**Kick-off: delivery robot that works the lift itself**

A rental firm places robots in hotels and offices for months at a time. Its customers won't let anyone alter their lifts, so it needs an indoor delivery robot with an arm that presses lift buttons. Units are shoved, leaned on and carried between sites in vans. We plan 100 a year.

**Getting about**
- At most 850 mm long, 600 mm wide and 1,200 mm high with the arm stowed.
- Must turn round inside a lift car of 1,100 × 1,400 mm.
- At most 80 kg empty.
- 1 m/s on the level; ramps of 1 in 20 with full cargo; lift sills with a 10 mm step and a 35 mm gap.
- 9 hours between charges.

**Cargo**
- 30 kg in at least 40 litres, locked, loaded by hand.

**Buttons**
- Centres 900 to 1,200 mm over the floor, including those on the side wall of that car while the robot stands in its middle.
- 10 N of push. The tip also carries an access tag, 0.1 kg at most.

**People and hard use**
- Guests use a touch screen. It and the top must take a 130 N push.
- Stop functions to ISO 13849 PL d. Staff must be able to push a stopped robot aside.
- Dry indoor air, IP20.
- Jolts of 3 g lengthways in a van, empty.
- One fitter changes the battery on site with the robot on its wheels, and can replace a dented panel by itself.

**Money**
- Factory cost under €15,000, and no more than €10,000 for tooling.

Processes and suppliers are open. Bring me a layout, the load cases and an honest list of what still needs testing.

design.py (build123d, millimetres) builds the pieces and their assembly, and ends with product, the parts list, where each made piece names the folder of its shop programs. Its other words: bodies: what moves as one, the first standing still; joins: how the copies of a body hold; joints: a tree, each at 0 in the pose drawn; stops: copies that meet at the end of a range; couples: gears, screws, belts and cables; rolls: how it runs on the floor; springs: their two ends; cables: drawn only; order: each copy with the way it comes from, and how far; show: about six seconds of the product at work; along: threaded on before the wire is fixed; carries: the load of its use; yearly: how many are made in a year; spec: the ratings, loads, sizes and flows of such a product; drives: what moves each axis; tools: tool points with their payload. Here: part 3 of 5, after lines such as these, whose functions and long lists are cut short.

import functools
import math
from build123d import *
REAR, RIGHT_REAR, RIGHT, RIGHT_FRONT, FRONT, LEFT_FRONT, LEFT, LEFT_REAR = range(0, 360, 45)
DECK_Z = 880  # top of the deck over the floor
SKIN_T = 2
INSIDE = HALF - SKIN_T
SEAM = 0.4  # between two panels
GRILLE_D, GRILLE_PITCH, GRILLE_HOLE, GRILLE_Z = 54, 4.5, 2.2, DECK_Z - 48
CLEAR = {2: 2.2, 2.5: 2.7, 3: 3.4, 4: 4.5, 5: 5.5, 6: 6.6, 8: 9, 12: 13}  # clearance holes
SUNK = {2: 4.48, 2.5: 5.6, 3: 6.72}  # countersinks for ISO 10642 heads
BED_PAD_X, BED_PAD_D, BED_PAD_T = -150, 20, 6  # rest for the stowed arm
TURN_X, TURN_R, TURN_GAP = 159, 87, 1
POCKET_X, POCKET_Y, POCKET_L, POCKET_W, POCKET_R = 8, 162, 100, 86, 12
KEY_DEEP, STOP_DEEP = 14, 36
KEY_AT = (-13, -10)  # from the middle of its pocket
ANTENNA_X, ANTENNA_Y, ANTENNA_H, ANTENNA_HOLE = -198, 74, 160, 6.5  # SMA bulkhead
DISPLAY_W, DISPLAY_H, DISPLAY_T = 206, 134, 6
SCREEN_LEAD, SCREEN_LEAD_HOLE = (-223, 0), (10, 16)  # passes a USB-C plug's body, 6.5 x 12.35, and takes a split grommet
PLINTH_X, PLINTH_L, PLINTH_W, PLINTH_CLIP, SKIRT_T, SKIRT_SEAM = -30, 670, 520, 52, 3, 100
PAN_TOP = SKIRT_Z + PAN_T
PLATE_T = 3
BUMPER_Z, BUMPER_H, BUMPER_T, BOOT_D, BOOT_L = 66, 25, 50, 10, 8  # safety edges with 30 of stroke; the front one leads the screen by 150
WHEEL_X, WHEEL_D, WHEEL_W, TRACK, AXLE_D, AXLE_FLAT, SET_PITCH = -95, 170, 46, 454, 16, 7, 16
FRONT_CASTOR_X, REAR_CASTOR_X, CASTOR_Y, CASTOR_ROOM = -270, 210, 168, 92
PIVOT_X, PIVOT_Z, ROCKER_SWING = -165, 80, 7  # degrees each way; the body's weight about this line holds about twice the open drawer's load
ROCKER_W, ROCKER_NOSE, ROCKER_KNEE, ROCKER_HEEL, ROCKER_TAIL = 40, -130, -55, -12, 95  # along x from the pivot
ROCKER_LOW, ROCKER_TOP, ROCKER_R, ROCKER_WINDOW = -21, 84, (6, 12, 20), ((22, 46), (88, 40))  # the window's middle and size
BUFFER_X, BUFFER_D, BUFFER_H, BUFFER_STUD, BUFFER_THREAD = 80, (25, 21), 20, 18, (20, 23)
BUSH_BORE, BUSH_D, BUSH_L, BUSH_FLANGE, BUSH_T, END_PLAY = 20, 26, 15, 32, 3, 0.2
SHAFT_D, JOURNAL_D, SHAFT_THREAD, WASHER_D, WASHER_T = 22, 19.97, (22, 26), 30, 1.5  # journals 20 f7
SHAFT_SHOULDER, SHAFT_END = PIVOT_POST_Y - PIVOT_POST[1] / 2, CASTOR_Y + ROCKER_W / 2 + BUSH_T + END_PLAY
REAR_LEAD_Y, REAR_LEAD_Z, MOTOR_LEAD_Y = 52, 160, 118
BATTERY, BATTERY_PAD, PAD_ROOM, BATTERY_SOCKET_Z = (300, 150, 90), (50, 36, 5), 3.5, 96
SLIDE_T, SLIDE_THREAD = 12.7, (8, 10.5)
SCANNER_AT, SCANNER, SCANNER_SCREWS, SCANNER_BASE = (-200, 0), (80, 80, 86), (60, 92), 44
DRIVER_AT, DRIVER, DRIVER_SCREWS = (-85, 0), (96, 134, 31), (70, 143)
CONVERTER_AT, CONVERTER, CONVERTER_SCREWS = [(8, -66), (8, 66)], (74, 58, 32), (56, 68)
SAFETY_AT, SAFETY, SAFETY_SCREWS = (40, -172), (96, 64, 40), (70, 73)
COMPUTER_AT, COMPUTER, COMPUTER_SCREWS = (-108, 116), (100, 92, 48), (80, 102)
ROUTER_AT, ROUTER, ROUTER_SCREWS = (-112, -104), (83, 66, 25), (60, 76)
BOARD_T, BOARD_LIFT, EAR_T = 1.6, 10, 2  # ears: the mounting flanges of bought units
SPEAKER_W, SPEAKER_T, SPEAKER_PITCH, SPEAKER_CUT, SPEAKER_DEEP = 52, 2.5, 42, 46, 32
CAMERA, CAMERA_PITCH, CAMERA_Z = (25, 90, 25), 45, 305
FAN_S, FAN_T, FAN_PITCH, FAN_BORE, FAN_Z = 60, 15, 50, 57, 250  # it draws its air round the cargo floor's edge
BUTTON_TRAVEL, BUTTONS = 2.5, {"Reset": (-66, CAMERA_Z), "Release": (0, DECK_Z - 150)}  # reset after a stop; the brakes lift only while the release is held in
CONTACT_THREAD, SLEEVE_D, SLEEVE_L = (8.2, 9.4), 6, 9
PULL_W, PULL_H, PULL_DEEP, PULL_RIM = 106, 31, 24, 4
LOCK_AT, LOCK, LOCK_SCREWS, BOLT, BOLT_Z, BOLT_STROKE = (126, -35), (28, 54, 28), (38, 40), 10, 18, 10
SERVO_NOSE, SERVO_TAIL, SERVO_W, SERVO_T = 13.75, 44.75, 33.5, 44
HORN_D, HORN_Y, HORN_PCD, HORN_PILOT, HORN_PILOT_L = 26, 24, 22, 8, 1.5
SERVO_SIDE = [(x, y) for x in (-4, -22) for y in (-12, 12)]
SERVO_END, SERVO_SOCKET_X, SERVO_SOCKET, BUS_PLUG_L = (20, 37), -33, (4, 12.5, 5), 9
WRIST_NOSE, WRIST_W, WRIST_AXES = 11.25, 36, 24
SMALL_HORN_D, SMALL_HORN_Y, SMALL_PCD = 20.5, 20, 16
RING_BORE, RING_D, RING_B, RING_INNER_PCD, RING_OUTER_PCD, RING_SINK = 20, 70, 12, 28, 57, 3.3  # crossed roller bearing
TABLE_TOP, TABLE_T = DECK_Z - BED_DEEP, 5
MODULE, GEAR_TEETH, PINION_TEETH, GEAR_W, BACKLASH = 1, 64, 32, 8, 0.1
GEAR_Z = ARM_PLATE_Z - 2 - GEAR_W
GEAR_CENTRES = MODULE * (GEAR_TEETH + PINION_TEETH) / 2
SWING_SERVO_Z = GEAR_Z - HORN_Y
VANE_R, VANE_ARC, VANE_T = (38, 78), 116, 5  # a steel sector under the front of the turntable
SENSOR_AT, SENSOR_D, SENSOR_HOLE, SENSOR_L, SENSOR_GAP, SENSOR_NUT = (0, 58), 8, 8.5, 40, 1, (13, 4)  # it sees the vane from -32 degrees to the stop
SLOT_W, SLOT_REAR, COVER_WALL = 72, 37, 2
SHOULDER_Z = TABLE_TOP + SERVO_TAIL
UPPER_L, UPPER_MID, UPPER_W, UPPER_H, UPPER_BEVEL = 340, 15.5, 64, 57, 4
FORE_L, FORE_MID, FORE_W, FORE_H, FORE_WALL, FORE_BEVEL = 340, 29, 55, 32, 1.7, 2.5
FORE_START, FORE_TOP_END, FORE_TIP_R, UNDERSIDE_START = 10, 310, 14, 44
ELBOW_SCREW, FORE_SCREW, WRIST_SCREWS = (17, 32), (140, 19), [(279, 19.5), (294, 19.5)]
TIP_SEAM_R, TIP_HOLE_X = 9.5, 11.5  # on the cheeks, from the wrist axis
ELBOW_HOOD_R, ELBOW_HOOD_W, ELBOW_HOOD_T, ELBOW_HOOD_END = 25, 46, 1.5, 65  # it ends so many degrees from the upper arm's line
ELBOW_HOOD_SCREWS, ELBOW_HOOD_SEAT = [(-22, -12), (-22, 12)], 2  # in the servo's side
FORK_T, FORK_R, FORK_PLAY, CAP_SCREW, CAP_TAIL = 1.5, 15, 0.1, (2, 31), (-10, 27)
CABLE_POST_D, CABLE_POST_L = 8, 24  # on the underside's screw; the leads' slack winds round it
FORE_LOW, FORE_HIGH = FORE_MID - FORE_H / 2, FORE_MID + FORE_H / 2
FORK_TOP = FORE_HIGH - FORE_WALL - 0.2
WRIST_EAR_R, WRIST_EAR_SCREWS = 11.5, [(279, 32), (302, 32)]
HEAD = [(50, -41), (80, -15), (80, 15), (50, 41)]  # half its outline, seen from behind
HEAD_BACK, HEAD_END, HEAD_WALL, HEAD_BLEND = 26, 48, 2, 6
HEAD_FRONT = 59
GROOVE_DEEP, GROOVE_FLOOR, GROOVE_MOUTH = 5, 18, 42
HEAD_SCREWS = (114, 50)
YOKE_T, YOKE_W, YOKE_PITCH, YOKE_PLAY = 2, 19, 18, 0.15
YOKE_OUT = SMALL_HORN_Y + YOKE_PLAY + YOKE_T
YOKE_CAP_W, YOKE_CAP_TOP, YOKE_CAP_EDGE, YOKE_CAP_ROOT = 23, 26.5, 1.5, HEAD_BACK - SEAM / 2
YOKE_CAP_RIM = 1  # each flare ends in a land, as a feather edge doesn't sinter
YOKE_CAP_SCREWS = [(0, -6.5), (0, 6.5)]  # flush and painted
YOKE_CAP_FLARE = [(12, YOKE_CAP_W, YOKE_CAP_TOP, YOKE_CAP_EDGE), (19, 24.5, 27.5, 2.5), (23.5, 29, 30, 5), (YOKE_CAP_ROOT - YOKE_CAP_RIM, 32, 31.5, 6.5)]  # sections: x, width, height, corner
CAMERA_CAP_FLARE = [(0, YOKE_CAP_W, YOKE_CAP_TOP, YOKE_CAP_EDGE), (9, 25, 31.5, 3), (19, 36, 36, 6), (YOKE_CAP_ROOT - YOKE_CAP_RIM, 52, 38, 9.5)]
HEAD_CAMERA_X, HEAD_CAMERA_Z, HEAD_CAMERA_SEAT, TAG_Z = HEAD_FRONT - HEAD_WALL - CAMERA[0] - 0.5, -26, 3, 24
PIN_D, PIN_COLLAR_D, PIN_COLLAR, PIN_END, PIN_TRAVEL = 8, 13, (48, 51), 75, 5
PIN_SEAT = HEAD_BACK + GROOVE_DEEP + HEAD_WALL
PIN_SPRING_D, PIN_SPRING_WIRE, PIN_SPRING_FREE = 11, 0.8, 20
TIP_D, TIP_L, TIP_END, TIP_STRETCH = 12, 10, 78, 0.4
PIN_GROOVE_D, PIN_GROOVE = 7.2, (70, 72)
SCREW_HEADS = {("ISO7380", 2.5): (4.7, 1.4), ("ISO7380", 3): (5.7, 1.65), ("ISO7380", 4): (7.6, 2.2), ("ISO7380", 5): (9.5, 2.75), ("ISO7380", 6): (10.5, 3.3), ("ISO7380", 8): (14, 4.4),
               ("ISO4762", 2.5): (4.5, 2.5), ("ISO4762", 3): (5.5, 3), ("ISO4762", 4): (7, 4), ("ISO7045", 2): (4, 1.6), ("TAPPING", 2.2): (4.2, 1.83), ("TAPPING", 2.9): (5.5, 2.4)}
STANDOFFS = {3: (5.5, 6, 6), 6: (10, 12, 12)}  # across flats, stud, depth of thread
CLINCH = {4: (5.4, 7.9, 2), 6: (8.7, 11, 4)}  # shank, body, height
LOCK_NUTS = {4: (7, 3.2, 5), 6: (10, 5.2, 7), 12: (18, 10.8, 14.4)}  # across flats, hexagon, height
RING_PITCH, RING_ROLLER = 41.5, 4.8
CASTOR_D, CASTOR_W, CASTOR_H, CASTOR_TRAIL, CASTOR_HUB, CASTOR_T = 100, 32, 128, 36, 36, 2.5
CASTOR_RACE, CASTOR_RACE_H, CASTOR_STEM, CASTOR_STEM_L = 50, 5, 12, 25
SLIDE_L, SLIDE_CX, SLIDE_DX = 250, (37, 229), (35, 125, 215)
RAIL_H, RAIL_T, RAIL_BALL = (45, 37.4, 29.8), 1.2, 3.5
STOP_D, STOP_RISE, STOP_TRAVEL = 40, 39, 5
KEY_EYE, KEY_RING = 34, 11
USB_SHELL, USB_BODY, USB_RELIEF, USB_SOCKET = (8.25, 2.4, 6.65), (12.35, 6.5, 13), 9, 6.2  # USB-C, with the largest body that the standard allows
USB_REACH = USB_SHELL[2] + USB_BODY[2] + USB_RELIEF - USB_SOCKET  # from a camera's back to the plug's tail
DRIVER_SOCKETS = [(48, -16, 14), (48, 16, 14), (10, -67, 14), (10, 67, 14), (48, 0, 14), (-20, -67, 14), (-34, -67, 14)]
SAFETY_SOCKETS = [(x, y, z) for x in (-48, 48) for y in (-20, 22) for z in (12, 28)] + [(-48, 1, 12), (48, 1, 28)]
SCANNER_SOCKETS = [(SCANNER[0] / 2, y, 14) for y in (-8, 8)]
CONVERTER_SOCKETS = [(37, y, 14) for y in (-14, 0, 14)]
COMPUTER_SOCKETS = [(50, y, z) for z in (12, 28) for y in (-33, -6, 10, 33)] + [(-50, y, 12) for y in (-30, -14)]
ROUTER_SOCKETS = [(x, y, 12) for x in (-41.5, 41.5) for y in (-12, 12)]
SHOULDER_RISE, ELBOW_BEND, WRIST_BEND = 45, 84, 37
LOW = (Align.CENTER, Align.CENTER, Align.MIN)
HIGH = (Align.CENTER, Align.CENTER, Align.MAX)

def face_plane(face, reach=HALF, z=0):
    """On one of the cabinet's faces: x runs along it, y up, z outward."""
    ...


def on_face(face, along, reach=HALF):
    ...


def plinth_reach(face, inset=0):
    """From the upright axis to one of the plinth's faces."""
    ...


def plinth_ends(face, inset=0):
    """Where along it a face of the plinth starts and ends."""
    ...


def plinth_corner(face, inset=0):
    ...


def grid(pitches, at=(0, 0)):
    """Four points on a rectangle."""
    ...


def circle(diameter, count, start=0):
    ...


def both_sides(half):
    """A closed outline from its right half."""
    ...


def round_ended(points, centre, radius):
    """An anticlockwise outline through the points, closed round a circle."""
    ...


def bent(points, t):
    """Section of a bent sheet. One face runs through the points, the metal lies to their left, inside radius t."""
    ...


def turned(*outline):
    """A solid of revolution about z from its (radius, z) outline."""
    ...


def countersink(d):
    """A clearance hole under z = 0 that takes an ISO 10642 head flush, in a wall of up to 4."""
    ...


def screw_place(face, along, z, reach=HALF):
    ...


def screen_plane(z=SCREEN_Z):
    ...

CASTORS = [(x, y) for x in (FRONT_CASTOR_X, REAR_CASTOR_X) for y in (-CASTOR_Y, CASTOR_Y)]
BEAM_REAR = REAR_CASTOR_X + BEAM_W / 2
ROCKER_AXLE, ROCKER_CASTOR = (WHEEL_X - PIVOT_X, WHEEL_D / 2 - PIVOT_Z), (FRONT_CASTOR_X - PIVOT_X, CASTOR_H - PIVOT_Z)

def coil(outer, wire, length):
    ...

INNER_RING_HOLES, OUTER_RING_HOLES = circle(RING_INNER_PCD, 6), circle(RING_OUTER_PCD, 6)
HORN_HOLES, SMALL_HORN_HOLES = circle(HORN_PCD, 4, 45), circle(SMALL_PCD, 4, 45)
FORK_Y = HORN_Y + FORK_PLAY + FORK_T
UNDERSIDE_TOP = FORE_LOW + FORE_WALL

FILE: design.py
def make_forearm_cover():
    wide, room = FORE_W / 2, FORE_W / 2 - FORE_WALL
    with BuildPart() as part:
        with BuildSketch(Plane.YZ.offset(FORE_START)):
            Polygon(*both_sides([(wide, FORE_LOW), (wide, FORE_HIGH - FORE_BEVEL), (wide - FORE_BEVEL, FORE_HIGH)]), align=None)
            Polygon(*both_sides([(room, FORE_LOW), (room, FORE_HIGH - FORE_WALL - 1.4), (room - 1.4, FORE_HIGH - FORE_WALL)]), align=None, mode=Mode.SUBTRACT)
        extrude(amount=FORE_TOP_END - FORE_START)
        with BuildSketch(Plane.XZ.offset(room), Plane.XZ.offset(-wide)):  # cheeks over the wrist
            add(round_ended([(FORE_TOP_END, FORE_HIGH - FORE_BEVEL), (FORE_TOP_END, FORE_LOW)], (FORE_L, FORE_MID), FORE_TIP_R))
        extrude(amount=FORE_WALL)
        with Locations(*[Plane((x, side * wide, z), z_dir=(0, side, 0)) for x, z in WRIST_SCREWS for side in (-1, 1)]):
            add(countersink(2.5), mode=Mode.SUBTRACT)
        with Locations(*[Plane((ELBOW_SCREW[0], side * wide, ELBOW_SCREW[1]), z_dir=(0, side, 0)) for side in (-1, 1)]):
            add(countersink(2), mode=Mode.SUBTRACT)
        with BuildSketch(Plane.XZ.offset(wide), Plane.XZ.offset(-wide)):  # round seam on each cheek
            with Locations((FORE_L, FORE_MID)):
                Circle(TIP_SEAM_R)
                Circle(TIP_SEAM_R - 2 * SEAM, mode=Mode.SUBTRACT)
        extrude(amount=SEAM, both=True, mode=Mode.SUBTRACT)
        with BuildSketch(Plane.XZ):
            with Locations(FORE_SCREW, (FORE_L + TIP_HOLE_X, FORE_MID)):
                Circle(1.2)
        extrude(amount=FORE_W, both=True, mode=Mode.SUBTRACT)
        with BuildSketch(Plane.XZ):  # clears the horn screws
            Polygon((FORE_START, FORE_LOW), (FORE_START + 6, FORE_LOW), (FORE_START, FORE_LOW + 6), align=None)
        extrude(amount=FORE_W, both=True, mode=Mode.SUBTRACT)
    return part.part


def make_forearm_underside():
    x, z = FORE_SCREW
    with BuildPart() as part:
        with Locations((UNDERSIDE_START, 0, FORE_LOW)):
            Box(FORE_TOP_END - UNDERSIDE_START, 2 * FORK_Y - SEAM / 2, FORE_WALL, align=(Align.MIN, Align.CENTER, Align.MIN))
        for side in (-1, 1):  # rails and screw blocks inside the spine
            with Locations((UNDERSIDE_START + 6, side * (HORN_Y - 1.2), UNDERSIDE_TOP)):
                Box(WRIST_SCREWS[0][0] - UNDERSIDE_START - 16, 2, 6, align=(Align.MIN, Align.CENTER, Align.MIN))
            with Locations((x, side * (HORN_Y - 4.5), UNDERSIDE_TOP)):
                Box(9, 9, 8, align=LOW)
            with Locations(Plane((x, side * HORN_Y, z), z_dir=(0, side, 0))):
                Hole(0.9, 7.5)
        with Locations((x, 0)):  # for the cable post's screw
            Hole(1.2)
    return part.part


def make_cable_post():
    r = CABLE_POST_D / 2
    with BuildPart() as part:
        add(turned((0.9, 0), (r, 0), (r, CABLE_POST_L - 5), (r + 3, CABLE_POST_L - 2), (r + 3, CABLE_POST_L), (0.9, CABLE_POST_L)))
    return part.part


def make_elbow_cap():
    x, z = CAP_TAIL
    under = FORK_TOP - FORK_T
    hood = [(x, z), (x + 1.6, z - 1.2), (5, under - COVER_WALL), (FORE_START + 14, under - COVER_WALL), (FORE_START + 14, under), (FORE_START - SEAM, under), (FORE_START - SEAM, FORE_HIGH - 1), (4, FORE_HIGH - 1)]
    with BuildPart() as part:
        with BuildSketch(Plane.XZ):
            Polygon(*hood, align=None)
        extrude(amount=HORN_Y - 1.7, both=True)
        with BuildSketch(Plane.XZ.offset(HORN_Y - 7), Plane.XZ.offset(-HORN_Y)):
            Polygon((x, z), (x + 1.6, z - 1.2), (FORE_START - SEAM, z - 1.2), *hood[-2:], align=None)
            with Locations(CAP_SCREW):
                Circle(0.9, mode=Mode.SUBTRACT)
        extrude(amount=7)
    return part.part


def make_elbow_hood():
    """Rounds off the elbow servo, and keeps the leads down on it; the elbow cap passes over it."""
    r, seat, (x, _) = ELBOW_HOOD_R, SERVO_W / 2, ELBOW_HOOD_SCREWS[0]
    with BuildPart() as part:
        with BuildSketch(Plane.XZ):
            Circle(r)
            Circle(r - ELBOW_HOOD_T, mode=Mode.SUBTRACT)
            Polygon((0, 0), circle(4 * r, 1, ELBOW_HOOD_END)[0], (0, 2 * r), align=None, mode=Mode.INTERSECT)
            with Locations((0, r)):
                Rectangle(5 - x, ELBOW_HOOD_T, align=(Align.MAX, Align.MAX))
        extrude(amount=ELBOW_HOOD_W / 2, both=True)
        with Locations(*[(x, y, r) for x, y in ELBOW_HOOD_SCREWS]):
            Cylinder(3.7, r - seat, align=HIGH)
            CounterBoreHole(CLEAR[2.5] / 2, 2.5, r - seat - ELBOW_HOOD_SEAT)
    return part.part


def make_wrist_ear():  # flat, about the wrist axis
    start, low, high = WRIST_SCREWS[0][0] - 6 - FORE_L, UNDERSIDE_TOP - FORE_MID, FORK_TOP - 2 * FORK_T - FORE_MID
    with BuildPart() as part:
        with BuildSketch():
            add(round_ended([(FORE_TOP_END - FORE_L, high), (start, high), (start, low), (FORE_TOP_END - FORE_L, low)], (0, 0), WRIST_EAR_R))
            with Locations(*SMALL_HORN_HOLES):
                Circle(CLEAR[2] / 2, mode=Mode.SUBTRACT)
            for points, d in ((WRIST_SCREWS, 2.5), (WRIST_EAR_SCREWS, 2)):  # tapped, for the cover and the spine
                with Locations(*[(x - FORE_L, z - FORE_MID) for x, z in points]):
                    Circle(d / 2, mode=Mode.SUBTRACT)
        extrude(amount=HORN_Y - SMALL_HORN_Y)
    return part.part


# ---- Head: about its turning axis, x forward

HEAD_CAMERA_SCREWS = [(side * CAMERA_PITCH / 2, HEAD_CAMERA_Z) for side in (-1, 1)]


def make_head_yoke():
    with BuildPart() as part:
        with BuildSketch(Plane.XZ):
            add(bent([(-YOKE_W / 2, -YOKE_OUT), (HEAD_BACK, -YOKE_OUT), (HEAD_BACK, YOKE_OUT), (-YOKE_W / 2, YOKE_OUT)], YOKE_T))
        extrude(amount=YOKE_W / 2, both=True)
        fillet(part.edges().filter_by(Axis.Z).group_by(Axis.X)[0], 4)
        with Locations(*SMALL_HORN_HOLES):
            Hole(CLEAR[2] / 2)
        with Locations(*YOKE_CAP_SCREWS):
            Hole(2 / 2)
        with Locations(*[Plane.YZ.location * Pos(0, z) for z in (-YOKE_PITCH / 2, YOKE_PITCH / 2)]):
            Hole(CLEAR[3] / 2)
    return part.part


def yoke_cap(flare):
    """Covers a leg of the yoke with its screws, and blends into the head's back."""
    with BuildPart() as part:
        with BuildSketch(Plane.XY.offset(YOKE_OUT)):
            SlotCenterPoint((YOKE_CAP_ROOT, 0), (0, 0), YOKE_CAP_W)
        extrude(amount=YOKE_CAP_TOP - YOKE_OUT)
        fillet(part.edges().group_by(Axis.Z)[-1], YOKE_CAP_EDGE)
        split(bisect_by=Plane.YZ.offset(flare[0][0]), keep=Keep.BOTTOM)
        for x, wide, high, radius in flare:
            with BuildSketch(Plane.YZ.offset(x)) as section:
                with Locations((0, YOKE_OUT)):
                    Rectangle(wide, high - YOKE_OUT, align=(Align.CENTER, Align.MIN))
                fillet(section.vertices().group_by(Axis.Y)[-1], radius)
        loft()
        extrude(part.faces().sort_by(Axis.X)[-1], amount=YOKE_CAP_RIM)
        with Locations(*[(x, y, YOKE_OUT) for x, y in SMALL_HORN_HOLES]):  # room for the screws' heads
            Cylinder(2.3, 2, align=LOW, mode=Mode.SUBTRACT)
        with Locations(*[(x, y, YOKE_CAP_TOP) for x, y in YOKE_CAP_SCREWS]):
            Cylinder(SUNK[2] / 2, YOKE_CAP_TOP, align=LOW, mode=Mode.SUBTRACT)
            add(countersink(2), mode=Mode.SUBTRACT)
            Hole(CLEAR[2] / 2)
    return part.part


def make_yoke_cap():
    return yoke_cap(YOKE_CAP_FLARE)


def make_camera_cap():
    """The lower cap, whose larger flare holds the camera's plug."""
    tail, axis = HEAD_CAMERA_X - USB_REACH - 0.5, -HEAD_CAMERA_Z
    with BuildPart() as part:
        add(yoke_cap(CAMERA_CAP_FLARE))
        with Locations((tail, 0, YOKE_OUT)):
            Box(HEAD_BACK, USB_BODY[0] + 0.6, axis + USB_BODY[1] / 2 + 0.3 - YOKE_OUT, align=(Align.MIN, Align.CENTER, Align.MIN), mode=Mode.SUBTRACT)
        with BuildSketch(Plane.XZ):  # channel for the lead, open to the yoke
            Polygon((-YOKE_CAP_W, YOKE_OUT), (tail, YOKE_OUT), (tail, axis + 2.2), (tail - 2, axis + 2.2), (0, YOKE_OUT + 3.5), (-YOKE_CAP_W, YOKE_OUT + 3.5), align=None)
        extrude(amount=2, both=True, mode=Mode.SUBTRACT)
    return part.part


def head_outline(inset=0):
    with BuildSketch() as outline:
        Polygon(*both_sides(HEAD), align=None)
        if inset:
            offset(amount=-inset, kind=Kind.INTERSECTION)
        fillet(outline.vertices(), HEAD_BLEND - inset)
    return outline.sketch


def head_body(inset):
    """The head's outside, or the room in it; its face falls back toward both ends."""
    (flat, _), (end, _) = HEAD[:2]
    with BuildPart() as part:
        with BuildSketch(Plane.YZ.offset(HEAD_BACK)):
            add(head_outline(inset))
        extrude(amount=HEAD_FRONT - HEAD_BACK)
        with BuildSketch():
            Polygon((0, -end), (HEAD_END - inset, -end), (HEAD_FRONT - inset, -flat), (HEAD_FRONT - inset, flat), (HEAD_END - inset, end), (0, end), align=None)
        extrude(amount=end, both=True, mode=Mode.INTERSECT)
    return part.part


def make_head_shell():
    face = Plane.YZ.offset(HEAD_FRONT - HEAD_WALL)
    with BuildPart() as part:
        add(head_body(0))
        add(head_body(HEAD_WALL), mode=Mode.SUBTRACT)
        with BuildSketch(Plane.XZ):  # the lid's groove runs out through both ends
            Polygon(*groove_outline(0)[1:-1], align=None)
        extrude(amount=HEAD[1][0], both=True, mode=Mode.SUBTRACT)
        with BuildSketch(face):  # the press pin's guide
            Circle(PIN_COLLAR_D / 2 + 1)
        extrude(amount=PIN_COLLAR[1] - face.origin.X)
        with BuildSketch(face):
            Circle(PIN_D / 2 + 0.25)
            with Locations((0, HEAD_CAMERA_Z)):
                SlotOverall(CAMERA[1] - 6, CAMERA[2] - 6)
        extrude(amount=12, both=True, mode=Mode.SUBTRACT)
        with Locations(*[Plane.YZ.offset(HEAD_BACK + HEAD_WALL).location * Pos(p) for p in grid(HEAD_SCREWS)]):
            Cylinder(2.8, 27, align=LOW)
            Hole(0.9, 9)
    return part.part


def groove_outline(shift):
    x, floor, mouth, top = HEAD_BACK + shift, GROOVE_FLOOR / 2, GROOVE_MOUTH / 2, HEAD[-1][1]
    return [(x, -top), (x, -mouth), (x + GROOVE_DEEP, -floor), (x + GROOVE_DEEP, floor), (x, mouth), (x, top)]


def make_head_back():
    """The lid, with the groove that the forearm lies in when the head is turned."""
    with BuildPart() as part:
        with BuildSketch(Plane.XZ):
            Polygon(*groove_outline(HEAD_WALL), *reversed(groove_outline(0)), align=None)
        extrude(amount=HEAD[1][0], both=True)
        with BuildSketch(Plane.YZ):
            add(head_outline(HEAD_WALL + SEAM / 2))
        extrude(amount=HEAD_FRONT, mode=Mode.INTERSECT)
        with BuildSketch(Plane.YZ.offset(HEAD_BACK)):  # pad for the yoke
            Rectangle(YOKE_W, GROOVE_MOUTH)
        extrude(amount=HEAD_WALL)
        with BuildSketch(Plane.YZ.offset(HEAD_BACK)):
            Rectangle(YOKE_W, YOKE_PITCH + 8)
        extrude(amount=PIN_SEAT - HEAD_BACK)
        with BuildSketch(Plane.YZ.offset(PIN_SEAT)):  # the spring's seat
            Circle(PIN_SPRING_D / 2 + 1.8)
            Circle(PIN_SPRING_D / 2 + 0.3, mode=Mode.SUBTRACT)
        extrude(amount=3)
        with Locations(*[Plane((HEAD_BACK, y, z), z_dir=(-1, 0, 0)) for y, z in HEAD_CAMERA_SCREWS]):  # the camera's bosses
            Cylinder(4.5, HEAD_CAMERA_X - HEAD_BACK, align=HIGH)
            CounterBoreHole(CLEAR[3] / 2, 3.1, HEAD_CAMERA_X - HEAD_BACK - HEAD_CAMERA_SEAT)
        with BuildSketch(Plane.YZ.offset(HEAD_BACK)):
            with Locations(*grid(HEAD_SCREWS)):
                Circle(1.2)
            with Locations((0, HEAD_CAMERA_Z - 0.5)):  # for the camera's plug
                RectangleRounded(USB_BODY[0] + 1.65, USB_BODY[1] + 2.5, 1.5)
        extrude(amount=GROOVE_DEEP, mode=Mode.SUBTRACT)
        with Locations(*[Plane.YZ.offset(HEAD_BACK).location * Pos(0, z) for z in (-YOKE_PITCH / 2, YOKE_PITCH / 2)]):  # heat-set inserts
            Hole(4 / 2, 5.5)
    return part.part


def make_press_pin():  # along z, which counts as the head's x
    r, collar, tail = PIN_D / 2, PIN_COLLAR_D / 2, PIN_SEAT + PIN_TRAVEL
    groove = [(r, PIN_GROOVE[0]), (PIN_GROOVE_D / 2, PIN_GROOVE[0]), (PIN_GROOVE_D / 2, PIN_GROOVE[1]), (r, PIN_GROOVE[1])]
    with BuildPart() as part:
        add(turned((0, tail), (r - 0.5, tail), (r, tail + 0.5), (r, PIN_COLLAR[0]), (collar, PIN_COLLAR[0]), (collar, PIN_COLLAR[1]), (r, PIN_COLLAR[1]), *groove, (r, PIN_END - 0.5), (r - 0.5, PIN_END), (0, PIN_END)))
    return part.part


def make_press_spring():
    return coil(PIN_SPRING_D, PIN_SPRING_WIRE, PIN_COLLAR[0] - PIN_SEAT)

def make_press_tip():  # a cap, stretched over the pin, with a bead in the pin's groove
    r, bead, (low, high), deep = (PIN_D - TIP_STRETCH) / 2, (PIN_GROOVE_D - TIP_STRETCH) / 2, (z - TIP_END + TIP_L for z in PIN_GROOVE), PIN_END - TIP_END + TIP_L
    with BuildPart() as part:
        Cylinder(TIP_D / 2, TIP_L, align=LOW)
        fillet(part.edges().group_by(Axis.Z)[-1], 3)
        add(turned((0, 0), (r, 0), (r, low), (bead, low + 0.5), (bead, high - 0.5), (r, high), (r, deep), (0, deep)), mode=Mode.SUBTRACT)
    return part.part


# ---- Bought parts, drawn to their catalogue sizes


@functools.cache
def make_screw(name):
    """ISO 7380 button, ISO 4762 cap, ISO 10642 countersunk and pan heads, and ISO 4026 set screws; the shank points to -z."""
    family, size = name.split()
    d, length = map(float, size.lstrip("M").split("x"))
    r, point = d / 2, 0.8 * d if family == "TAPPING" else 0.12 * d
    tip = [(0, -length), (0.1 * d if family == "TAPPING" else r - point, -length), (r, point - length), (r, 0)]
    if family == "ISO10642":
        tip[-1:] = [(r, r - SUNK[d] / 2), (SUNK[d] / 2, 0)]
    across, high = SCREW_HEADS.get((family, d), (d, 0))
    crown = {"ISO7380": [(1, 0), (1, 0.15), (0.9, 0.42), (0.7, 0.75), (0.42, 1)], "ISO4762": [(1, 0), (1, 0.9), (0.9, 1)], "ISO4026": [], "ISO10642": []}.get(family, [(1, 0), (1, 0.45), (0.88, 0.78), (0.62, 1)])
    with BuildPart() as part:
        add(turned(*tip, *[(x * across / 2, z * high) for x, z in crown], (0, high)))
        with BuildSketch(Plane.XY.offset(high)):
            if family in ("TAPPING", "ISO7045"):
                Rectangle(0.9 * d, 0.22 * d)
                Rectangle(0.22 * d, 0.9 * d)
            else:
                RegularPolygon((0.4 if family == "ISO4762" else 0.25 if family == "ISO4026" else 0.3) * d, 6, major_radius=False)
        extrude(amount=-0.55 * (high or d), mode=Mode.SUBTRACT)
    return part.part


def make_nut(across, high, bore):
    with BuildPart() as part:
        with BuildSketch():
            RegularPolygon(across / 2, 6, major_radius=False)
            Circle(bore / 2, mode=Mode.SUBTRACT)
        extrude(amount=high)
    return part.part


def make_lock_nut(d):
    across, hexagon, high = LOCK_NUTS[d]
    with BuildPart() as part:
        add(make_nut(across, hexagon, d))
        add(turned((d / 2, hexagon), (0.47 * across, hexagon), (0.4 * across, high), (d / 2, high)))
    return part.part


def make_standoff(d, length):
    """Male-female; it stands on z = 0."""
    across, stud, deep = STANDOFFS[d]
    with BuildPart() as part:
        with BuildSketch():
            RegularPolygon(across / 2, 6, major_radius=False)
        extrude(amount=length)
        Cylinder(d / 2, stud, align=HIGH)
        with Locations((0, 0, length)):
            Hole(d / 2, deep)
    return part.part


def make_insert(d, length):
    return turned((d / 2, 0), (d / 2, -length), (d / 2 + 0.5, -length), (d / 2 + 0.5, 0))


def make_clinch_nut(d):
    shank, body, high = CLINCH[d]
    return turned((d / 2, -0.9), (shank / 2, -0.9), (shank / 2, 0), (body / 2, 0), (body / 2, high), (d / 2, high))


def make_contact_sleeve():
    return tube(4.2, SLEEVE_D, SLEEVE_L)


def make_battery_pad():
    with BuildPart() as part:
        Box(*BATTERY_PAD, align=HIGH)
    return part.part


def make_bus_plug():
    """Stands on the floor of a servo's socket, tight across its ribs."""
    with BuildPart() as part:
        Box(SERVO_SOCKET[0], SERVO_SOCKET[1] + 0.04, BUS_PLUG_L, align=LOW)
    return part.part


def make_stud():
    return turned((0, 0), (1.5, 0), (1.5, 9.6), (1.15, 10), (0, 10))


def make_grommet(hole, panel=PLATE_T):
    r, bore = hole / 2, 0.39 * hole
    return turned((bore, 2), (bore, -panel - 2), (r, -panel - 2), (r + 1.2, -panel), (r, -panel), (r, 0), (r + 2.5, 0), (r + 2.5, 2))


def make_screen_grommet():
    with BuildPart() as part:
        for grow, z, deep, taper, mode in ((5, 2, 2, 0, Mode.ADD), (0, 0, SKIN_T, 0, Mode.ADD), (2.4, -SKIN_T, 2, 30, Mode.ADD), (-4, 2, SKIN_T + 4, 0, Mode.SUBTRACT)):  # flange, neck, barb and bore
            with BuildSketch(Plane.XY.offset(z)):
                SlotOverall(SCREEN_LEAD_HOLE[1] + grow, SCREEN_LEAD_HOLE[0] + grow, rotation=90)
            extrude(amount=-deep, taper=taper, mode=mode)
    return part.part


def make_bed_pad():
    return turned((0, 0), (BED_PAD_D / 2, 0), (BED_PAD_D / 2 - 1.6, -BED_PAD_T), (0, -BED_PAD_T))


def make_buffer_stud():
    plate = BUFFER_D[0] / 2 - 1
    return turned((0, BUFFER_STUD), (2.4, BUFFER_STUD), (3, BUFFER_STUD - 0.6), (3, 0), (plate, 0), (plate, -2), (0, -2))


def make_buffer():
    with BuildPart() as part:
        Cone(BUFFER_D[1] / 2, BUFFER_D[0] / 2, BUFFER_H, align=HIGH)
        fillet(part.edges().group_by(Axis.Z)[0], 1.5)
        add(make_buffer_stud(), mode=Mode.SUBTRACT)
    return part.part


def tube(bore, outside, length):
    return turned((bore / 2, 0), (outside / 2, 0), (outside / 2, length), (bore / 2, length))


def make_washer():
    return tube(8.4, WASHER_D, WASHER_T)


def make_dowel(d, length):
    r, lead = d / 2, d / 10
    return turned((0, 0), (r - lead, 0), (r, lead), (r, length - lead), (r - lead, length), (0, length))


def make_inner_ring(bore, outside, wide):
    """Of a ball bearing, whose balls and shields are left out"""
    return tube(bore, bore + 0.32 * (outside - bore), wide)


def make_outer_ring(bore, outside, wide):
    return tube(bore + 0.32 * (outside - bore) + 0.2, outside, wide)


def make_bush():
    r, low = BUSH_BORE / 2, BUSH_T - BUSH_L
    return turned((r + 0.4, low), (BUSH_D / 2 - 0.4, low), (BUSH_D / 2, low + 0.4), (BUSH_D / 2, 0), (BUSH_FLANGE / 2, 0), (BUSH_FLANGE / 2, BUSH_T), (r + 0.4, BUSH_T), (r, BUSH_T - 0.4), (r, low + 0.4))


def make_ring_outer():
    p, h, c = RING_PITCH / 2 + 0.25, RING_ROLLER * 0.707, RING_B / 2
    with BuildPart() as part:
        add(turned((p, 0), (RING_D / 2 - 0.6, 0), (RING_D / 2, 0.6), (RING_D / 2, RING_B - 0.6), (RING_D / 2 - 0.6, RING_B), (p, RING_B), (p, c + h), (p + h, c), (p, c - h)))
        with Locations(*[(x, y, RING_B) for x, y in OUTER_RING_HOLES]):
            CounterBoreHole(CLEAR[3] / 2, 3.25, RING_SINK)
    return part.part


def make_ring_inner():
    p, h, c, r = RING_PITCH / 2, RING_ROLLER * 0.707, RING_B / 2, RING_BORE / 2
    with BuildPart() as part:
        add(turned((r, 0.6), (r + 0.6, 0), (p - 0.25, 0), (p - 0.25, c - h), (p, c - h), (p + h, c), (p, c + h), (p - 0.25, c + h), (p - 0.25, RING_B), (r + 0.6, RING_B), (r, RING_B - 0.6)))
        with Locations(*INNER_RING_HOLES):
            Hole(3 / 2)
    return part.part


def output_shaft(d, reach, thick, shaft, holes, thread, play=0):
    """Horn, shaft and idler along z; with play, the room for them in the case."""
    inner = reach - thick - play
    with BuildPart() as part:
        add(turned((0, -reach), (d / 2 + play, -reach), (d / 2 + play, -inner), (shaft / 2 + play, -inner), (shaft / 2 + play, inner), (d / 2 + play, inner), (d / 2 + play, reach), (0, reach)))
        if not play:
            with Locations(*holes):
                Hole(thread / 2)
            with Locations((0, 0, -reach), (0, 0, reach)):
                Hole(HORN_PILOT / 2, 2)
    return part.part


ALONG_Y = Rot(-90, 0, 0)  # turns z to y


def make_servo_output(play=0):
    with BuildPart() as part:
        add(ALONG_Y * output_shaft(HORN_D, HORN_Y, 5, 12, circle(HORN_PCD, 8), 2.5, play))
    return part.part


def make_servo_case():
    with BuildPart() as part:
        with Locations((SERVO_NOSE, 0, 0)):
            Box(SERVO_NOSE + SERVO_TAIL, SERVO_T, SERVO_W, align=(Align.MAX, Align.CENTER, Align.CENTER))
        chamfer(part.edges().filter_by(Axis.Y), 2.5)
        add(make_servo_output(0.1), mode=Mode.SUBTRACT)
        with Locations((0, 0, -SERVO_W / 2), (0, 0, SERVO_W / 2)):
            with Locations(*SERVO_SIDE):
                Hole(2.5 / 2, 5)
            with Locations((SERVO_SOCKET_X, 0)):  # four-pin bus socket
                Box(*SERVO_SOCKET[:2], 2 * SERVO_SOCKET[2], mode=Mode.SUBTRACT)
        with Locations(*[Plane.YZ.offset(-SERVO_TAIL).location * Pos(p) for p in grid(SERVO_END[::-1])]):
            Hole(2.5 / 2, 5)
    return part.part


def make_small_output(play=0):
    return output_shaft(SMALL_HORN_D, SMALL_HORN_Y, 4.5, 9, SMALL_HORN_HOLES, 2, play)


def make_wrist_case():
    with BuildPart() as part:
        with Locations((WRIST_AXES / 2, 0, 0)):
            Box(WRIST_AXES + 2 * WRIST_NOSE, WRIST_W, WRIST_W)
        chamfer(part.edges(), 2)
        with Locations(ALONG_Y, Pos(WRIST_AXES, 0, 0)):
            add(make_small_output(0.1), mode=Mode.SUBTRACT)
        with Locations((-WRIST_NOSE, 0, 6)):  # bus socket
            Box(8, SERVO_SOCKET[1], SERVO_SOCKET[0], mode=Mode.SUBTRACT)
        with Locations(*[(WRIST_AXES + 6, side * WRIST_W / 2, z) for side in (-1, 1) for z in (-12, 12)]):  # recesses of the case's screws
            Cylinder(2, 3, rotation=(90, 0, 0), mode=Mode.SUBTRACT)
    return part.part


AXLE_SHOULDER = TRACK / 2 - CASTOR_Y - ROCKER_W / 2  # from the wheel's middle


def make_hub_stator():
    """Axle and wound stator; the axle points to -y, and the leads leave through its end."""
    end, r = -AXLE_SHOULDER - ROCKER_W, AXLE_D / 2 - 0.02
    with BuildPart() as part:
        add(ALONG_Y * turned((4.5, end), (r - 0.5, end), (r, end + 0.5), (r, -AXLE_SHOULDER), (11, -AXLE_SHOULDER), (11, -13), (54, -13), (54, 13), (11, 13), (11, 19), (0, 19), (0, end + 20), (4.5, end + 20)))
        with Locations((0, end, AXLE_FLAT)):
            Box(AXLE_D, ROCKER_W - 2, AXLE_D, align=(Align.CENTER, Align.MIN, Align.MIN), mode=Mode.SUBTRACT)
    return part.part


def make_hub_rotor():
    w = WHEEL_W / 2
    with BuildPart() as part:
        add(ALONG_Y * turned((11.05, -w), (20, -w), (26, 4 - w), (60, 4 - w), (60, 1 - w), (66, 1 - w), (66, w - 1), (60, w - 1), (60, w - 4), (26, w - 4), (20, w), (0, w), (0, 19.5), (11.05, 19.5), (11.05, 13.2), (54.5, 13.2), (54.5, -13.2), (11.05, -13.2)))
    return part.part


def make_tyre():
    r, w = WHEEL_D / 2, WHEEL_W / 2
    grooves = [p for z in (-10, 10) for p in ((r, z - 1.5), (r - 2, z - 1), (r - 2, z + 1), (r, z + 1.5))]
    with BuildPart() as part:
        add(ALONG_Y * turned((66, -w), (r - 6, -w), (r - 2, 2 - w), (r, 6 - w), *grooves, (r, w - 6), (r - 2, w - 2), (r - 6, w), (66, w)))
    return part.part


def make_castor_head():
    """Stem, upper race and king pin; z = 0 is its seat."""
    r, rivet = CASTOR_STEM / 2, -CASTOR_RACE_H - CASTOR_T - 0.4
    with BuildPart() as part:
        add(turned((0, CASTOR_STEM_L), (r - 1, CASTOR_STEM_L), (r, CASTOR_STEM_L - 1), (r, 0), (CASTOR_RACE / 2 - 2.5, 0), (CASTOR_RACE / 2, -2.5), (CASTOR_RACE / 2, -CASTOR_RACE_H),
                   (r, -CASTOR_RACE_H), (r, rivet), (r + 2.5, rivet), (r + 2.5, rivet - 2), (0, rivet - 2)))
    return part.part


CASTOR_AXLE = Pos(CASTOR_TRAIL, 0, CASTOR_D / 2 - CASTOR_H) * ALONG_Y


def make_castor_fork():
    top, axle, crown = -CASTOR_RACE_H - 0.2, CASTOR_D / 2 - CASTOR_H, 0.35 * CASTOR_RACE
    with BuildPart() as part:
        with BuildSketch(Plane.XZ):
            add(round_ended([(crown, top - CASTOR_T), (crown, top), (-crown, top), (-crown, top - CASTOR_T)], (CASTOR_TRAIL, axle), 10.4))
        extrude(amount=CASTOR_HUB / 2 + CASTOR_T, both=True)
        with Locations((0, 0, top - CASTOR_T)):
            Box(2 * CASTOR_D, CASTOR_HUB, CASTOR_H, align=HIGH, mode=Mode.SUBTRACT)
        with Locations((0, 0, top)):  # lower race
            Cylinder(CASTOR_RACE / 2, CASTOR_T, align=HIGH)
            Hole(CASTOR_STEM / 2 + 0.1, CASTOR_T)
        with Locations(CASTOR_AXLE):
            Cylinder(4, CASTOR_HUB)
            with Locations(*[(0, 0, side * (CASTOR_HUB / 2 + CASTOR_T + 1.6)) for side in (-1, 1)]):
                Cylinder(6.8, 3.2)
    return part.part


def make_castor_wheel():
    r, w, hub = CASTOR_D / 2, CASTOR_W / 2, CASTOR_HUB / 2 - 0.2
    half = [(4.1, hub), (9.2, hub), (9.2, w / 2), (37, w / 2), (37, w), (r - 6.4, w), (r - 1.9, w - 1.9), (r, w - 6.4)]
    with BuildPart() as part:
        add(CASTOR_AXLE * turned(*[(x, -z) for x, z in half], *reversed(half)))
    return part.part


def rail(height, web, lip, turned_in, back, front):
    """One channel of a ball slide, along x."""
    low, deep = min(web, lip), abs(lip - web)
    with BuildPart() as part:
        with BuildSketch(Plane.YZ.offset(back)):
            with Locations((0, low)):
                Rectangle(height, deep, align=(Align.CENTER, Align.MIN))
            with Locations((0, low + (RAIL_T if web < lip else -RAIL_T))):
                Rectangle(height - 2 * RAIL_T - 2 * turned_in, deep, align=(Align.CENTER, Align.MIN), mode=Mode.SUBTRACT)
            with Locations((0, (web + lip) / 2)):
                Rectangle(height - 2 * RAIL_T, deep - 2 * RAIL_T, mode=Mode.SUBTRACT)
        extrude(amount=front - back)
    return part.part


def ball_rows(x, outer, inner):
    return [Location((x, side * (outer + inner - 2 * RAIL_T) / 4, 7.6), (0, 90, 0)) for side in (-1, 1)]


def make_cabinet_rail():
    with BuildPart() as part:
        add(rail(RAIL_H[0], 0, SLIDE_T - 1.8, 1.5, -SLIDE_L, 0))
        with Locations(*ball_rows(-SLIDE_L / 2, *RAIL_H[:2])):
            Cylinder(RAIL_BALL / 2 + 0.05, SLIDE_L + 1, mode=Mode.SUBTRACT)
        with Locations((RAIL_T / 2 - SLIDE_L, 0, 0)):  # the stop at the back
            Box(RAIL_T, RAIL_H[0] / 3, SLIDE_T - 3, align=LOW)
        with Locations(*[(-x, 0) for x in SLIDE_CX]):
            Hole(CLEAR[4] / 2)
    return part.part


def make_middle_rail():
    with BuildPart() as part:
        add(rail(RAIL_H[1], 3.6, SLIDE_T - 1.4, 1.5, 3 - SLIDE_L, -1))
        with Locations(*[(-x, 0) for x in SLIDE_CX]):
            Hole(5)
        with Locations(*ball_rows(-0.74 * SLIDE_L, *RAIL_H[:2]), *ball_rows(-0.26 * SLIDE_L, *RAIL_H[1:])):
            Cylinder(RAIL_BALL / 2, 0.44 * SLIDE_L)
    return part.part


def make_drawer_rail():
    with BuildPart() as part:
        add(rail(RAIL_H[2], SLIDE_T, 5.2, 0, 3 - SLIDE_L, 0))
        with Locations(*ball_rows(-SLIDE_L / 2, *RAIL_H[1:])):
            Cylinder(RAIL_BALL / 2 + 0.05, SLIDE_L + 1, mode=Mode.SUBTRACT)
        with Locations(*[(-x, 0) for x in SLIDE_DX]):
            Hole(CLEAR[4] / 2)
    return part.part


def housing(size, screws, sockets=(), fins=0):
    """A boxed unit on z = 0 with mounting ears; sockets: (x, y, z) on its walls."""
    with BuildPart() as part:
        Box(*size, align=LOW)
        fillet(part.edges().filter_by(Axis.Z), 3)
        with BuildSketch():
            RectangleRounded(screws[0] + 8, screws[1] + 8, 3)
            with Locations(*grid(screws)):
                Circle(CLEAR[3] / 2, mode=Mode.SUBTRACT)
        extrude(amount=EAR_T)
        if fins:
            with Locations((0, 0, size[2])):
                with GridLocations((size[0] - 10) / fins, 1, fins, 1):
                    Box((size[0] - 10) / fins - 2, size[1], 14, mode=Mode.SUBTRACT)
        if sockets:
            with Locations(*sockets):
                Box(10, 10, 7, mode=Mode.SUBTRACT)
    return part.part


def make_wheel_driver():
    return housing(DRIVER, DRIVER_SCREWS, DRIVER_SOCKETS, 10)


def make_safety_controller():
    return housing(SAFETY, SAFETY_SCREWS, SAFETY_SOCKETS)


def make_converter():
    return housing(CONVERTER, CONVERTER_SCREWS, CONVERTER_SOCKETS, 8)


def make_computer():
    return housing(COMPUTER, COMPUTER_SCREWS, COMPUTER_SOCKETS, 12)


def make_router():
    return housing(ROUTER, ROUTER_SCREWS, ROUTER_SOCKETS)


def make_battery():
    with BuildPart() as part:
        Box(*BATTERY, align=LOW)
        fillet(part.edges(), 4)
        for side, wide in ((1, 18), (-1, 10)):  # keyed sockets for power and CAN
            with Locations((BATTERY[0] / 2, side * REAR_LEAD_Y, BATTERY_SOCKET_Z - PAN_TOP)):
                Box(16, wide, 10, mode=Mode.SUBTRACT)
    return part.part


def make_scanner():
    with BuildPart() as part:
        add(housing((*SCANNER[:2], SCANNER_BASE), SCANNER_SCREWS, SCANNER_SOCKETS))
        with Locations((0, 0, SCANNER_BASE)):  # the window
            Cone(SCANNER[0] / 2 - 10, SCANNER[0] / 2 - 2, SCANNER[2] - SCANNER_BASE, align=LOW)
        fillet(part.edges().group_by(Axis.Z)[-1], 2)
    return part.part


def make_depth_camera():
    """It looks along x from its back at x = 0."""
    with BuildPart() as part:
        with BuildSketch(Plane.YZ):
            SlotOverall(*CAMERA[1:])
        extrude(amount=CAMERA[0])
        with BuildSketch(Plane.YZ.offset(CAMERA[0])):  # two infrared eyes, projector and colour lens
            with Locations((-32, 0), (-17, 0), (12, 0), (32, 0)):
                Circle(4.5)
        extrude(amount=-1, mode=Mode.SUBTRACT)
        with Locations(*[Plane.YZ.location * Pos(y, 0) for y in (-CAMERA_PITCH / 2, CAMERA_PITCH / 2)]):
            Hole(3 / 2, 5)
        with BuildSketch(Plane.YZ):  # USB-C socket
            SlotOverall(USB_SHELL[0] - 0.04, USB_SHELL[1])
        extrude(amount=USB_SOCKET, mode=Mode.SUBTRACT)
    return part.part


def make_lock_bolt(play=0):
    y = LOCK[1] / 2
    with BuildPart() as part:
        with BuildSketch(Plane.XY.offset(BOLT_Z - BOLT / 2 - play)):
            Polygon((-BOLT / 2 - play, y - 20 - 110 * play), (BOLT / 2 + play, y - 20 - 110 * play), (BOLT / 2 + play, y + 12), (BOLT / 2 - 1, y + 12), (-BOLT / 2 - play, y + 3), align=None)
        extrude(amount=BOLT + 2 * play)
    return part.part


def make_lock_body():
    with BuildPart() as part:
        add(housing(LOCK, LOCK_SCREWS, [(LOCK[0] / 2, -10, 7)]))
        add(make_lock_bolt(0.1), mode=Mode.SUBTRACT)
    return part.part


def make_speaker():
    """It faces +z from its flange."""
    r = SPEAKER_CUT / 2
    with BuildPart() as part:
        with BuildSketch():
            RectangleRounded(SPEAKER_W, SPEAKER_W, 5)
            Circle(r - 1, mode=Mode.SUBTRACT)
            with Locations(*grid((SPEAKER_PITCH, SPEAKER_PITCH))):
                Circle(1.5, mode=Mode.SUBTRACT)
        extrude(amount=-SPEAKER_T)
        add(turned((0, -9), (7, -12), (r - 2, -1), (r, -1), (r, -SPEAKER_T), (15, -18), (20, -18), (20, -SPEAKER_DEEP), (0, -SPEAKER_DEEP)))
    return part.part


def make_fan():
    with BuildPart() as part:
        with BuildSketch():
            RectangleRounded(FAN_S, FAN_S, 4)
            Circle(FAN_BORE / 2, mode=Mode.SUBTRACT)
            Circle(14.5)
            with Locations(*grid((FAN_PITCH, FAN_PITCH))):
                Circle(2.15, mode=Mode.SUBTRACT)
        extrude(amount=FAN_T)
        with PolarLocations(21.5, 3):  # struts
            Box(15, 3, 2.4, align=LOW)
        with PolarLocations(20.5, 7):  # blades
            with Locations(Pos(0, 0, 9) * Rot(40, 0, 0)):
                Box(13.5, 13, 1)
    return part.part


def make_display():
    with BuildPart() as part:
        Box(DISPLAY_W, DISPLAY_H, DISPLAY_T, align=HIGH)
        Box(130, 70, DISPLAY_T + 6, align=HIGH)  # its controller
        with Locations((0, 0, -DISPLAY_T - 6)):
            Box(10, 7, 8, mode=Mode.SUBTRACT)
    return part.part


def make_webcam():
    with BuildPart() as part:
        Box(44, 8, 5, align=HIGH)
        Cylinder(2.7, 1.2, align=LOW)
    return part.part


def make_antenna():
    """A blade on a knuckle; its SMA bulkhead reaches down through z = 0."""
    with BuildPart() as part:
        for z, x, long, wide in ((30, 3, 22, 12), (ANTENNA_H, 1, 12, 8)):
            with BuildSketch(Plane.XY.offset(z)):
                with Locations((x, 0)):
                    RectangleRounded(long, wide, 3)
        loft()
        add(turned((0, -12), (3.175, -12), (3.175, 0), (6.5, 0), (6.5, 18), (0, 18)))
        with BuildSketch(Plane.XY.offset(18)):
            RectangleRounded(17, 12, 3)
        extrude(amount=12)
    return part.part


def make_safety_edge():
    """Round the plinth's front and its two corners; its lead leaves through a boot in the middle."""
    end = plinth_ends(LEFT_FRONT)[1] - 4, plinth_ends(RIGHT_FRONT)[0] + 4
    inner, outer = ([on_face(RIGHT_FRONT, end[1] + t, plinth_reach(RIGHT_FRONT, -t)), plinth_corner(RIGHT_FRONT, -t), plinth_corner(FRONT, -t), on_face(LEFT_FRONT, end[0] - t, plinth_reach(LEFT_FRONT, -t))] for t in (0, BUMPER_T))
    with BuildPart() as part:
        with BuildSketch():
            Polygon(*outer, *reversed(inner), align=None)
        extrude(amount=BUMPER_H)
        with Locations(screw_place(FRONT, 0, BUMPER_H / 2, plinth_reach(FRONT))):
            Cylinder(BOOT_D / 2, BOOT_L, align=HIGH)
    return part.part


def make_light_strip():
    with BuildPart() as part:
        Box(10, PULL_W - 6, 2.5, align=HIGH)
    return part.part


def switch_lug():
    """Sits in the keyway of the panel's hole."""
    return Solid.make_box(2.8, 2.7, 2, Plane((-1.4, 10, -2)))


def make_stop_body():
    with BuildPart() as part:
        add(turned((0, -13), (11, -13), (11, 0), (14.75, 0), (14.75, 10), (13.75, 11), (9.15, 11), (9.15, 5), (0, 5)))
        add(switch_lug())
    return part.part


def make_stop_head():
    with BuildPart() as part:
        with Locations((0, 0, STOP_RISE)):
            Cylinder(STOP_D / 2, 12, align=HIGH)
        fillet(part.edges().group_by(Axis.Z)[-1], 6)
        fillet(part.edges().group_by(Axis.Z)[0], 1.5)
        with Locations((0, 0, 10)):
            Cylinder(9, STOP_RISE - 16, align=LOW)
    return part.part


def make_switch_nut():
    with BuildPart() as part:
        Cylinder(14.5, 6, align=HIGH)
        with PolarLocations(14.8, 12):
            Hole(1.3)
        Hole(11)
    return part.part


def contact_block(top, deep, blocks):
    """Screw terminals on the end of a 22 mm switch."""
    with BuildPart() as part:
        with Locations((0, 0, top)):
            Box(30, 30, 6, align=HIGH)
            with GridLocations(10, 1, blocks, 1):
                Box(9.7, 38, deep + top, align=HIGH)
        with Locations((0, 0, 8 - deep)):
            with GridLocations(10, 38, blocks, 2):
                Box(4.5, 12, 4.5, mode=Mode.SUBTRACT)
    return part.part


def make_stop_contacts():
    return contact_block(-13, 47, 2)


def make_key_contacts():
    return contact_block(-13, 45, 1)


def make_key_barrel():
    with BuildPart() as part:
        add(turned((0, -13), (11, -13), (11, 0), (14, 0), (14, 7.5), (12.5, 9), (9.6, 9), (9.6, 2), (0, 2)))
        add(switch_lug())
    return part.part


def make_key():
    """The key in its plug; the bow lies in the xz plane."""
    with BuildPart() as part:
        add(turned((0, 2), (9.5, 2), (9.5, 9.4), (9, 10), (0, 10)))
        with BuildSketch(Plane.XZ):
            with Locations((0, 14)):
                Rectangle(8, 10)
            with Locations((0, KEY_EYE - 6)):
                RectangleRounded(21, 23, 8)
            with Locations((0, KEY_EYE)):
                Circle(3, mode=Mode.SUBTRACT)
        extrude(amount=1, both=True)
    return part.part


def make_key_ring():
    with BuildPart() as part:
        Torus(KEY_RING, 1.1)
    return part.part


def make_spare_key():
    """Flat, from its eye along x."""
    with BuildPart() as part:
        with BuildSketch():
            with Locations((6, 0)):
                RectangleRounded(23, 21, 8)
            Polygon((16, -4), (20, -4), (22, -2), (24, -3.5), (26, -1.5), (28, -3), (32, 1), (30, 4), (16, 4), align=None)
            Circle(3, mode=Mode.SUBTRACT)
        extrude(amount=1, both=True)
    return part.part


def make_key_tag():
    with BuildPart() as part:
        with BuildSketch():
            with Locations((23.5, 0)):
                RectangleRounded(57, 20, 2)
            Circle(3, mode=Mode.SUBTRACT)
        extrude(amount=1.25, both=True)
    return part.part


def make_charge_socket():
    with BuildPart() as part:
        add(turned((0, -9), (8, -9), (8, -2.5), (9.5, -2.5), (9.5, 0), (8, 0), (8, 11.5), (6.6, 11.5), (6.6, 1), (0, 1)))
        with PolarLocations(3.8, 3):
            Cylinder(1, 22)
    return part.part


def make_button_body():
    with BuildPart() as part:
        add(turned((0, -26), (7, -26), (7, -15), (8, -15), (8, 0), (9, 0), (9, 1.2), (8.2, 2), (6.1, 2), (6.1, -0.6 - BUTTON_TRAVEL), (0, -0.6 - BUTTON_TRAVEL)))
        with Locations((-4, 0, -26), (0, 0, -26), (4, 0, -26)):
            Box(0.5, 2.8, 7, align=HIGH)
    return part.part


def make_button():
    return turned((0, -0.5), (6, -0.5), (6, 2.3), (0, 2.3))


def make_button_nut():
    with BuildPart() as part:
        with Locations((0, 0, -SKIN_T - 3)):
            add(make_nut(18, 3, 16.08))
    return part.part


def make_rocker_switch():
    with BuildPart() as part:
        add(turned((0, -14), (9.85, -14), (9.85, 0), (11.5, 0), (11.5, 1.2), (10.5, 2), (8.3, 2), (7.5, 4), (0, 3)))
        with BuildSketch(Plane.XZ):  # sprung wings
            Polygon(*both_sides([(9, -12), (10.6, -SKIN_T - 0.5), (10.6, -SKIN_T)]), align=None)
        extrude(amount=2, both=True)
        with Locations((0, -3.5, -14), (0, 3.5, -14)):
            Box(4.8, 0.8, 8, align=HIGH)
    return part.part


def make_vane_sensor():
    """Its face is z = 0."""
    r = SENSOR_D / 2
    return turned((0, -SENSOR_L), (r - 1, -SENSOR_L), (r, 1 - SENSOR_L), (r, -0.5), (r - 0.5, 0), (0, 0))


def make_usb_plug():
    """Moulded on its lead; it stands on the floor of a camera's socket, tight between its springs."""
    with BuildPart() as part:
        with BuildSketch():
            SlotOverall(*USB_SHELL[:2], rotation=90)
        extrude(amount=USB_SHELL[2])
        with BuildSketch(Plane.XY.offset(USB_SHELL[2])):
            RectangleRounded(USB_BODY[1], USB_BODY[0], 2)
        extrude(amount=USB_BODY[2])
        with Locations((0, 0, USB_SHELL[2] + USB_BODY[2])):
            Cone(3, 2.2, USB_RELIEF, align=LOW)
    return part.part


def make_access_tag():
    with BuildPart() as part:
        Cylinder(12.5, 1, align=LOW)
    return part.part


# ---- The copies, their places and their bodies, in the order of assembly

PLACES, BODIES, JOINS = {}, {"base": []}, []
UP, DOWN, FORWARD, BACKWARD = Vector(0, 0, 1), Vector(0, 0, -1), Vector(-1, 0, 0), Vector(1, 0, 0)
SIDES = {"left": -1, "right": 1}
FLIP = Rot(180, 0, 0)
SCREW_KINDS = {"Button screw": "ISO7380", "White screw": "ISO10642", "Black screw": "ISO10642", "Sunk screw": "ISO10642", "Cap screw": "ISO4762", "Pan screw": "ISO7045", "Set screw": "ISO4026", "Tapping screw": "TAPPING"}

TURN = Pos(TURN_X, 0, TABLE_TOP)
SHOULDER = Pos(TURN_X, 0, SHOULDER_Z) * Rot(0, -SHOULDER_RISE, 0)
ELBOW_SERVO = SHOULDER * Pos(UPPER_L, 0, UPPER_MID)
ELBOW = ELBOW_SERVO * Rot(0, ELBOW_BEND, 0)
WRIST_FORK = ELBOW * Pos(FORE_L, 0, FORE_MID)
WRIST = WRIST_FORK * Rot(0, -WRIST_BEND, 0)
HEAD_AXIS = WRIST * Pos(WRIST_AXES, 0, 0)
PIN_AXIS = HEAD_AXIS * Plane.YZ.location
SWING_SERVO = Plane((TURN_X, -GEAR_CENTRES, SWING_SERVO_Z), (0, 1, 0), (1, 0, 0)).location
PINION = Pos(TURN_X, -GEAR_CENTRES, GEAR_Z) * Rot(0, 0, 180 / PINION_TEETH)
VANE_SENSOR = TURN * Pos(*SENSOR_AT, -TABLE_T - VANE_T - SENSOR_GAP)
SERVO_PLUG, PLUG_Z = SERVO_W / 2 - SERVO_SOCKET[2], SERVO_TAIL + SERVO_SOCKET_X  # the floor of a shoulder servo's socket
ROCKERS = {name: Pos(PIVOT_X, side * CASTOR_Y, PIVOT_Z) for name, side in SIDES.items()}
BATTERY_HATCH, BEAM_WALL = face_plane(REAR, plinth_reach(REAR, SKIRT_T)).location, face_plane(REAR, BEAM_REAR).location
HATCH = face_plane(REAR, INSIDE).location
SCREEN = screen_plane().location
SPEAKER = screw_place(LEFT_FRONT, 0, GRILLE_Z, INSIDE - PLATE_T)
KEY_SWITCH = Pos(POCKET_X + KEY_AT[0], KEY_AT[1] - POCKET_Y, DECK_Z - KEY_DEEP)
STOP_BUTTON = Pos(POCKET_X, POCKET_Y, DECK_Z - STOP_DEEP)


def point(frame, *local):
    return (frame * Pos(*local)).position if local else frame.position


def heading(frame, *local):
    return point(frame, *local) - frame.position


def spots(points, z, frame=Pos(), turn=Pos()):
    return [frame * Pos(x, y, z) * turn for x, y in points]


def flank(frame, side, y, points, turn=Pos()):
    """Places on one side of a link, at (x, z) points; their z looks outward."""
    return [frame * Plane((x, side * y, z), (1, 0, 0), (0, side, 0)).location * turn for x, z in points]


def flanks(frame, y, points, turn=Pos()):
    return flank(frame, -1, y, points, turn) + flank(frame, 1, y, points, turn)


def place(piece, *places, on="base"):
    """Adds copies of a piece to a body, and gives their names."""
    known = PLACES.setdefault(piece, [])
    names = [f"{piece}-{len(known) + k + 1}" for k in range(len(places))]
    known += places
    BODIES.setdefault(on, []).extend(names)
    return names


def put(names, way=UP, travel=60):
    return [{"put": names, "from": way, "travel": travel}]


def fit(piece, places, on="base", travel=30, way=1, join=None):
    """Steps that bring screws, nuts and their like along their own axes."""
    steps = {}
    for name, where in zip(place(piece, *places, on=on), places):
        steps.setdefault(tuple(round(v, 6) for v in heading(where, 0, 0, way)), []).append(name)
        if join:
            JOINS.append([name, *join])
    return [step for axis, names in steps.items() for step in put(names, axis, travel)]


def group(name, steps, way=UP, travel=60):
    """What is built aside first."""
    return [{"group": name, "steps": steps}, *put([f"@{name}"], way, travel)]


def copies(piece, shape):
    return [where * shape for where in PLACES[piece]]


def castor(k, on="base"):
    top = Pos(*CASTORS[k - 1], CASTOR_H)
    return put(place("Castor head", top, on=on) + place("Castor fork", top, on=f"castor fork {k}") + place("Castor wheel", top, on=f"castor wheel {k}"), DOWN)


def rocker(k, name):
    """A rocker with its castor; the hub motor goes on last, as it covers the pivot's screw."""
    body, wheel, side, frame = f"{name} rocker", f"{name} wheel", SIDES[name], ROCKERS[name]
    block, buffers = place("Wheel rocker", frame, on=body), spots([(-BUFFER_X, 0), (BUFFER_X, 0)], ROCKER_TOP, frame, FLIP)
    steps = put(block) + fit("Bush", flanks(frame, ROCKER_W / 2, [(0, 0)]), body, join=(*block, "press")) + castor(k, body)
    for at in buffers:
        steps += put(place("Buffer stud", at, on=body) + place("Buffer", at, on=body))
    steps = group(body, steps, (0, side, 0), 80)
    end = [(PIVOT_X, PIVOT_Z)]
    steps += fit("Washer", flank(Pos(), side, SHAFT_END, end)) + fit("Button screw M8x20", flank(Pos(), side, SHAFT_END + WASHER_T, end))
    hub = Pos(WHEEL_X, side * TRACK / 2, WHEEL_D / 2) * Rot(0, 0, 90 - 90 * side) * Rot(0, 180, 0)
    steps += put(place("Hub stator", hub, on=body) + place("Hub rotor", hub, on=wheel) + place("Tyre", hub, on=wheel), (0, side, 0), 80)
    return steps + fit("Set screw M6x12", spots([(ROCKER_AXLE[0], y) for y in (-SET_PITCH / 2, SET_PITCH / 2)], ROCKER_AXLE[1] - AXLE_FLAT - 12, frame, FLIP), body)
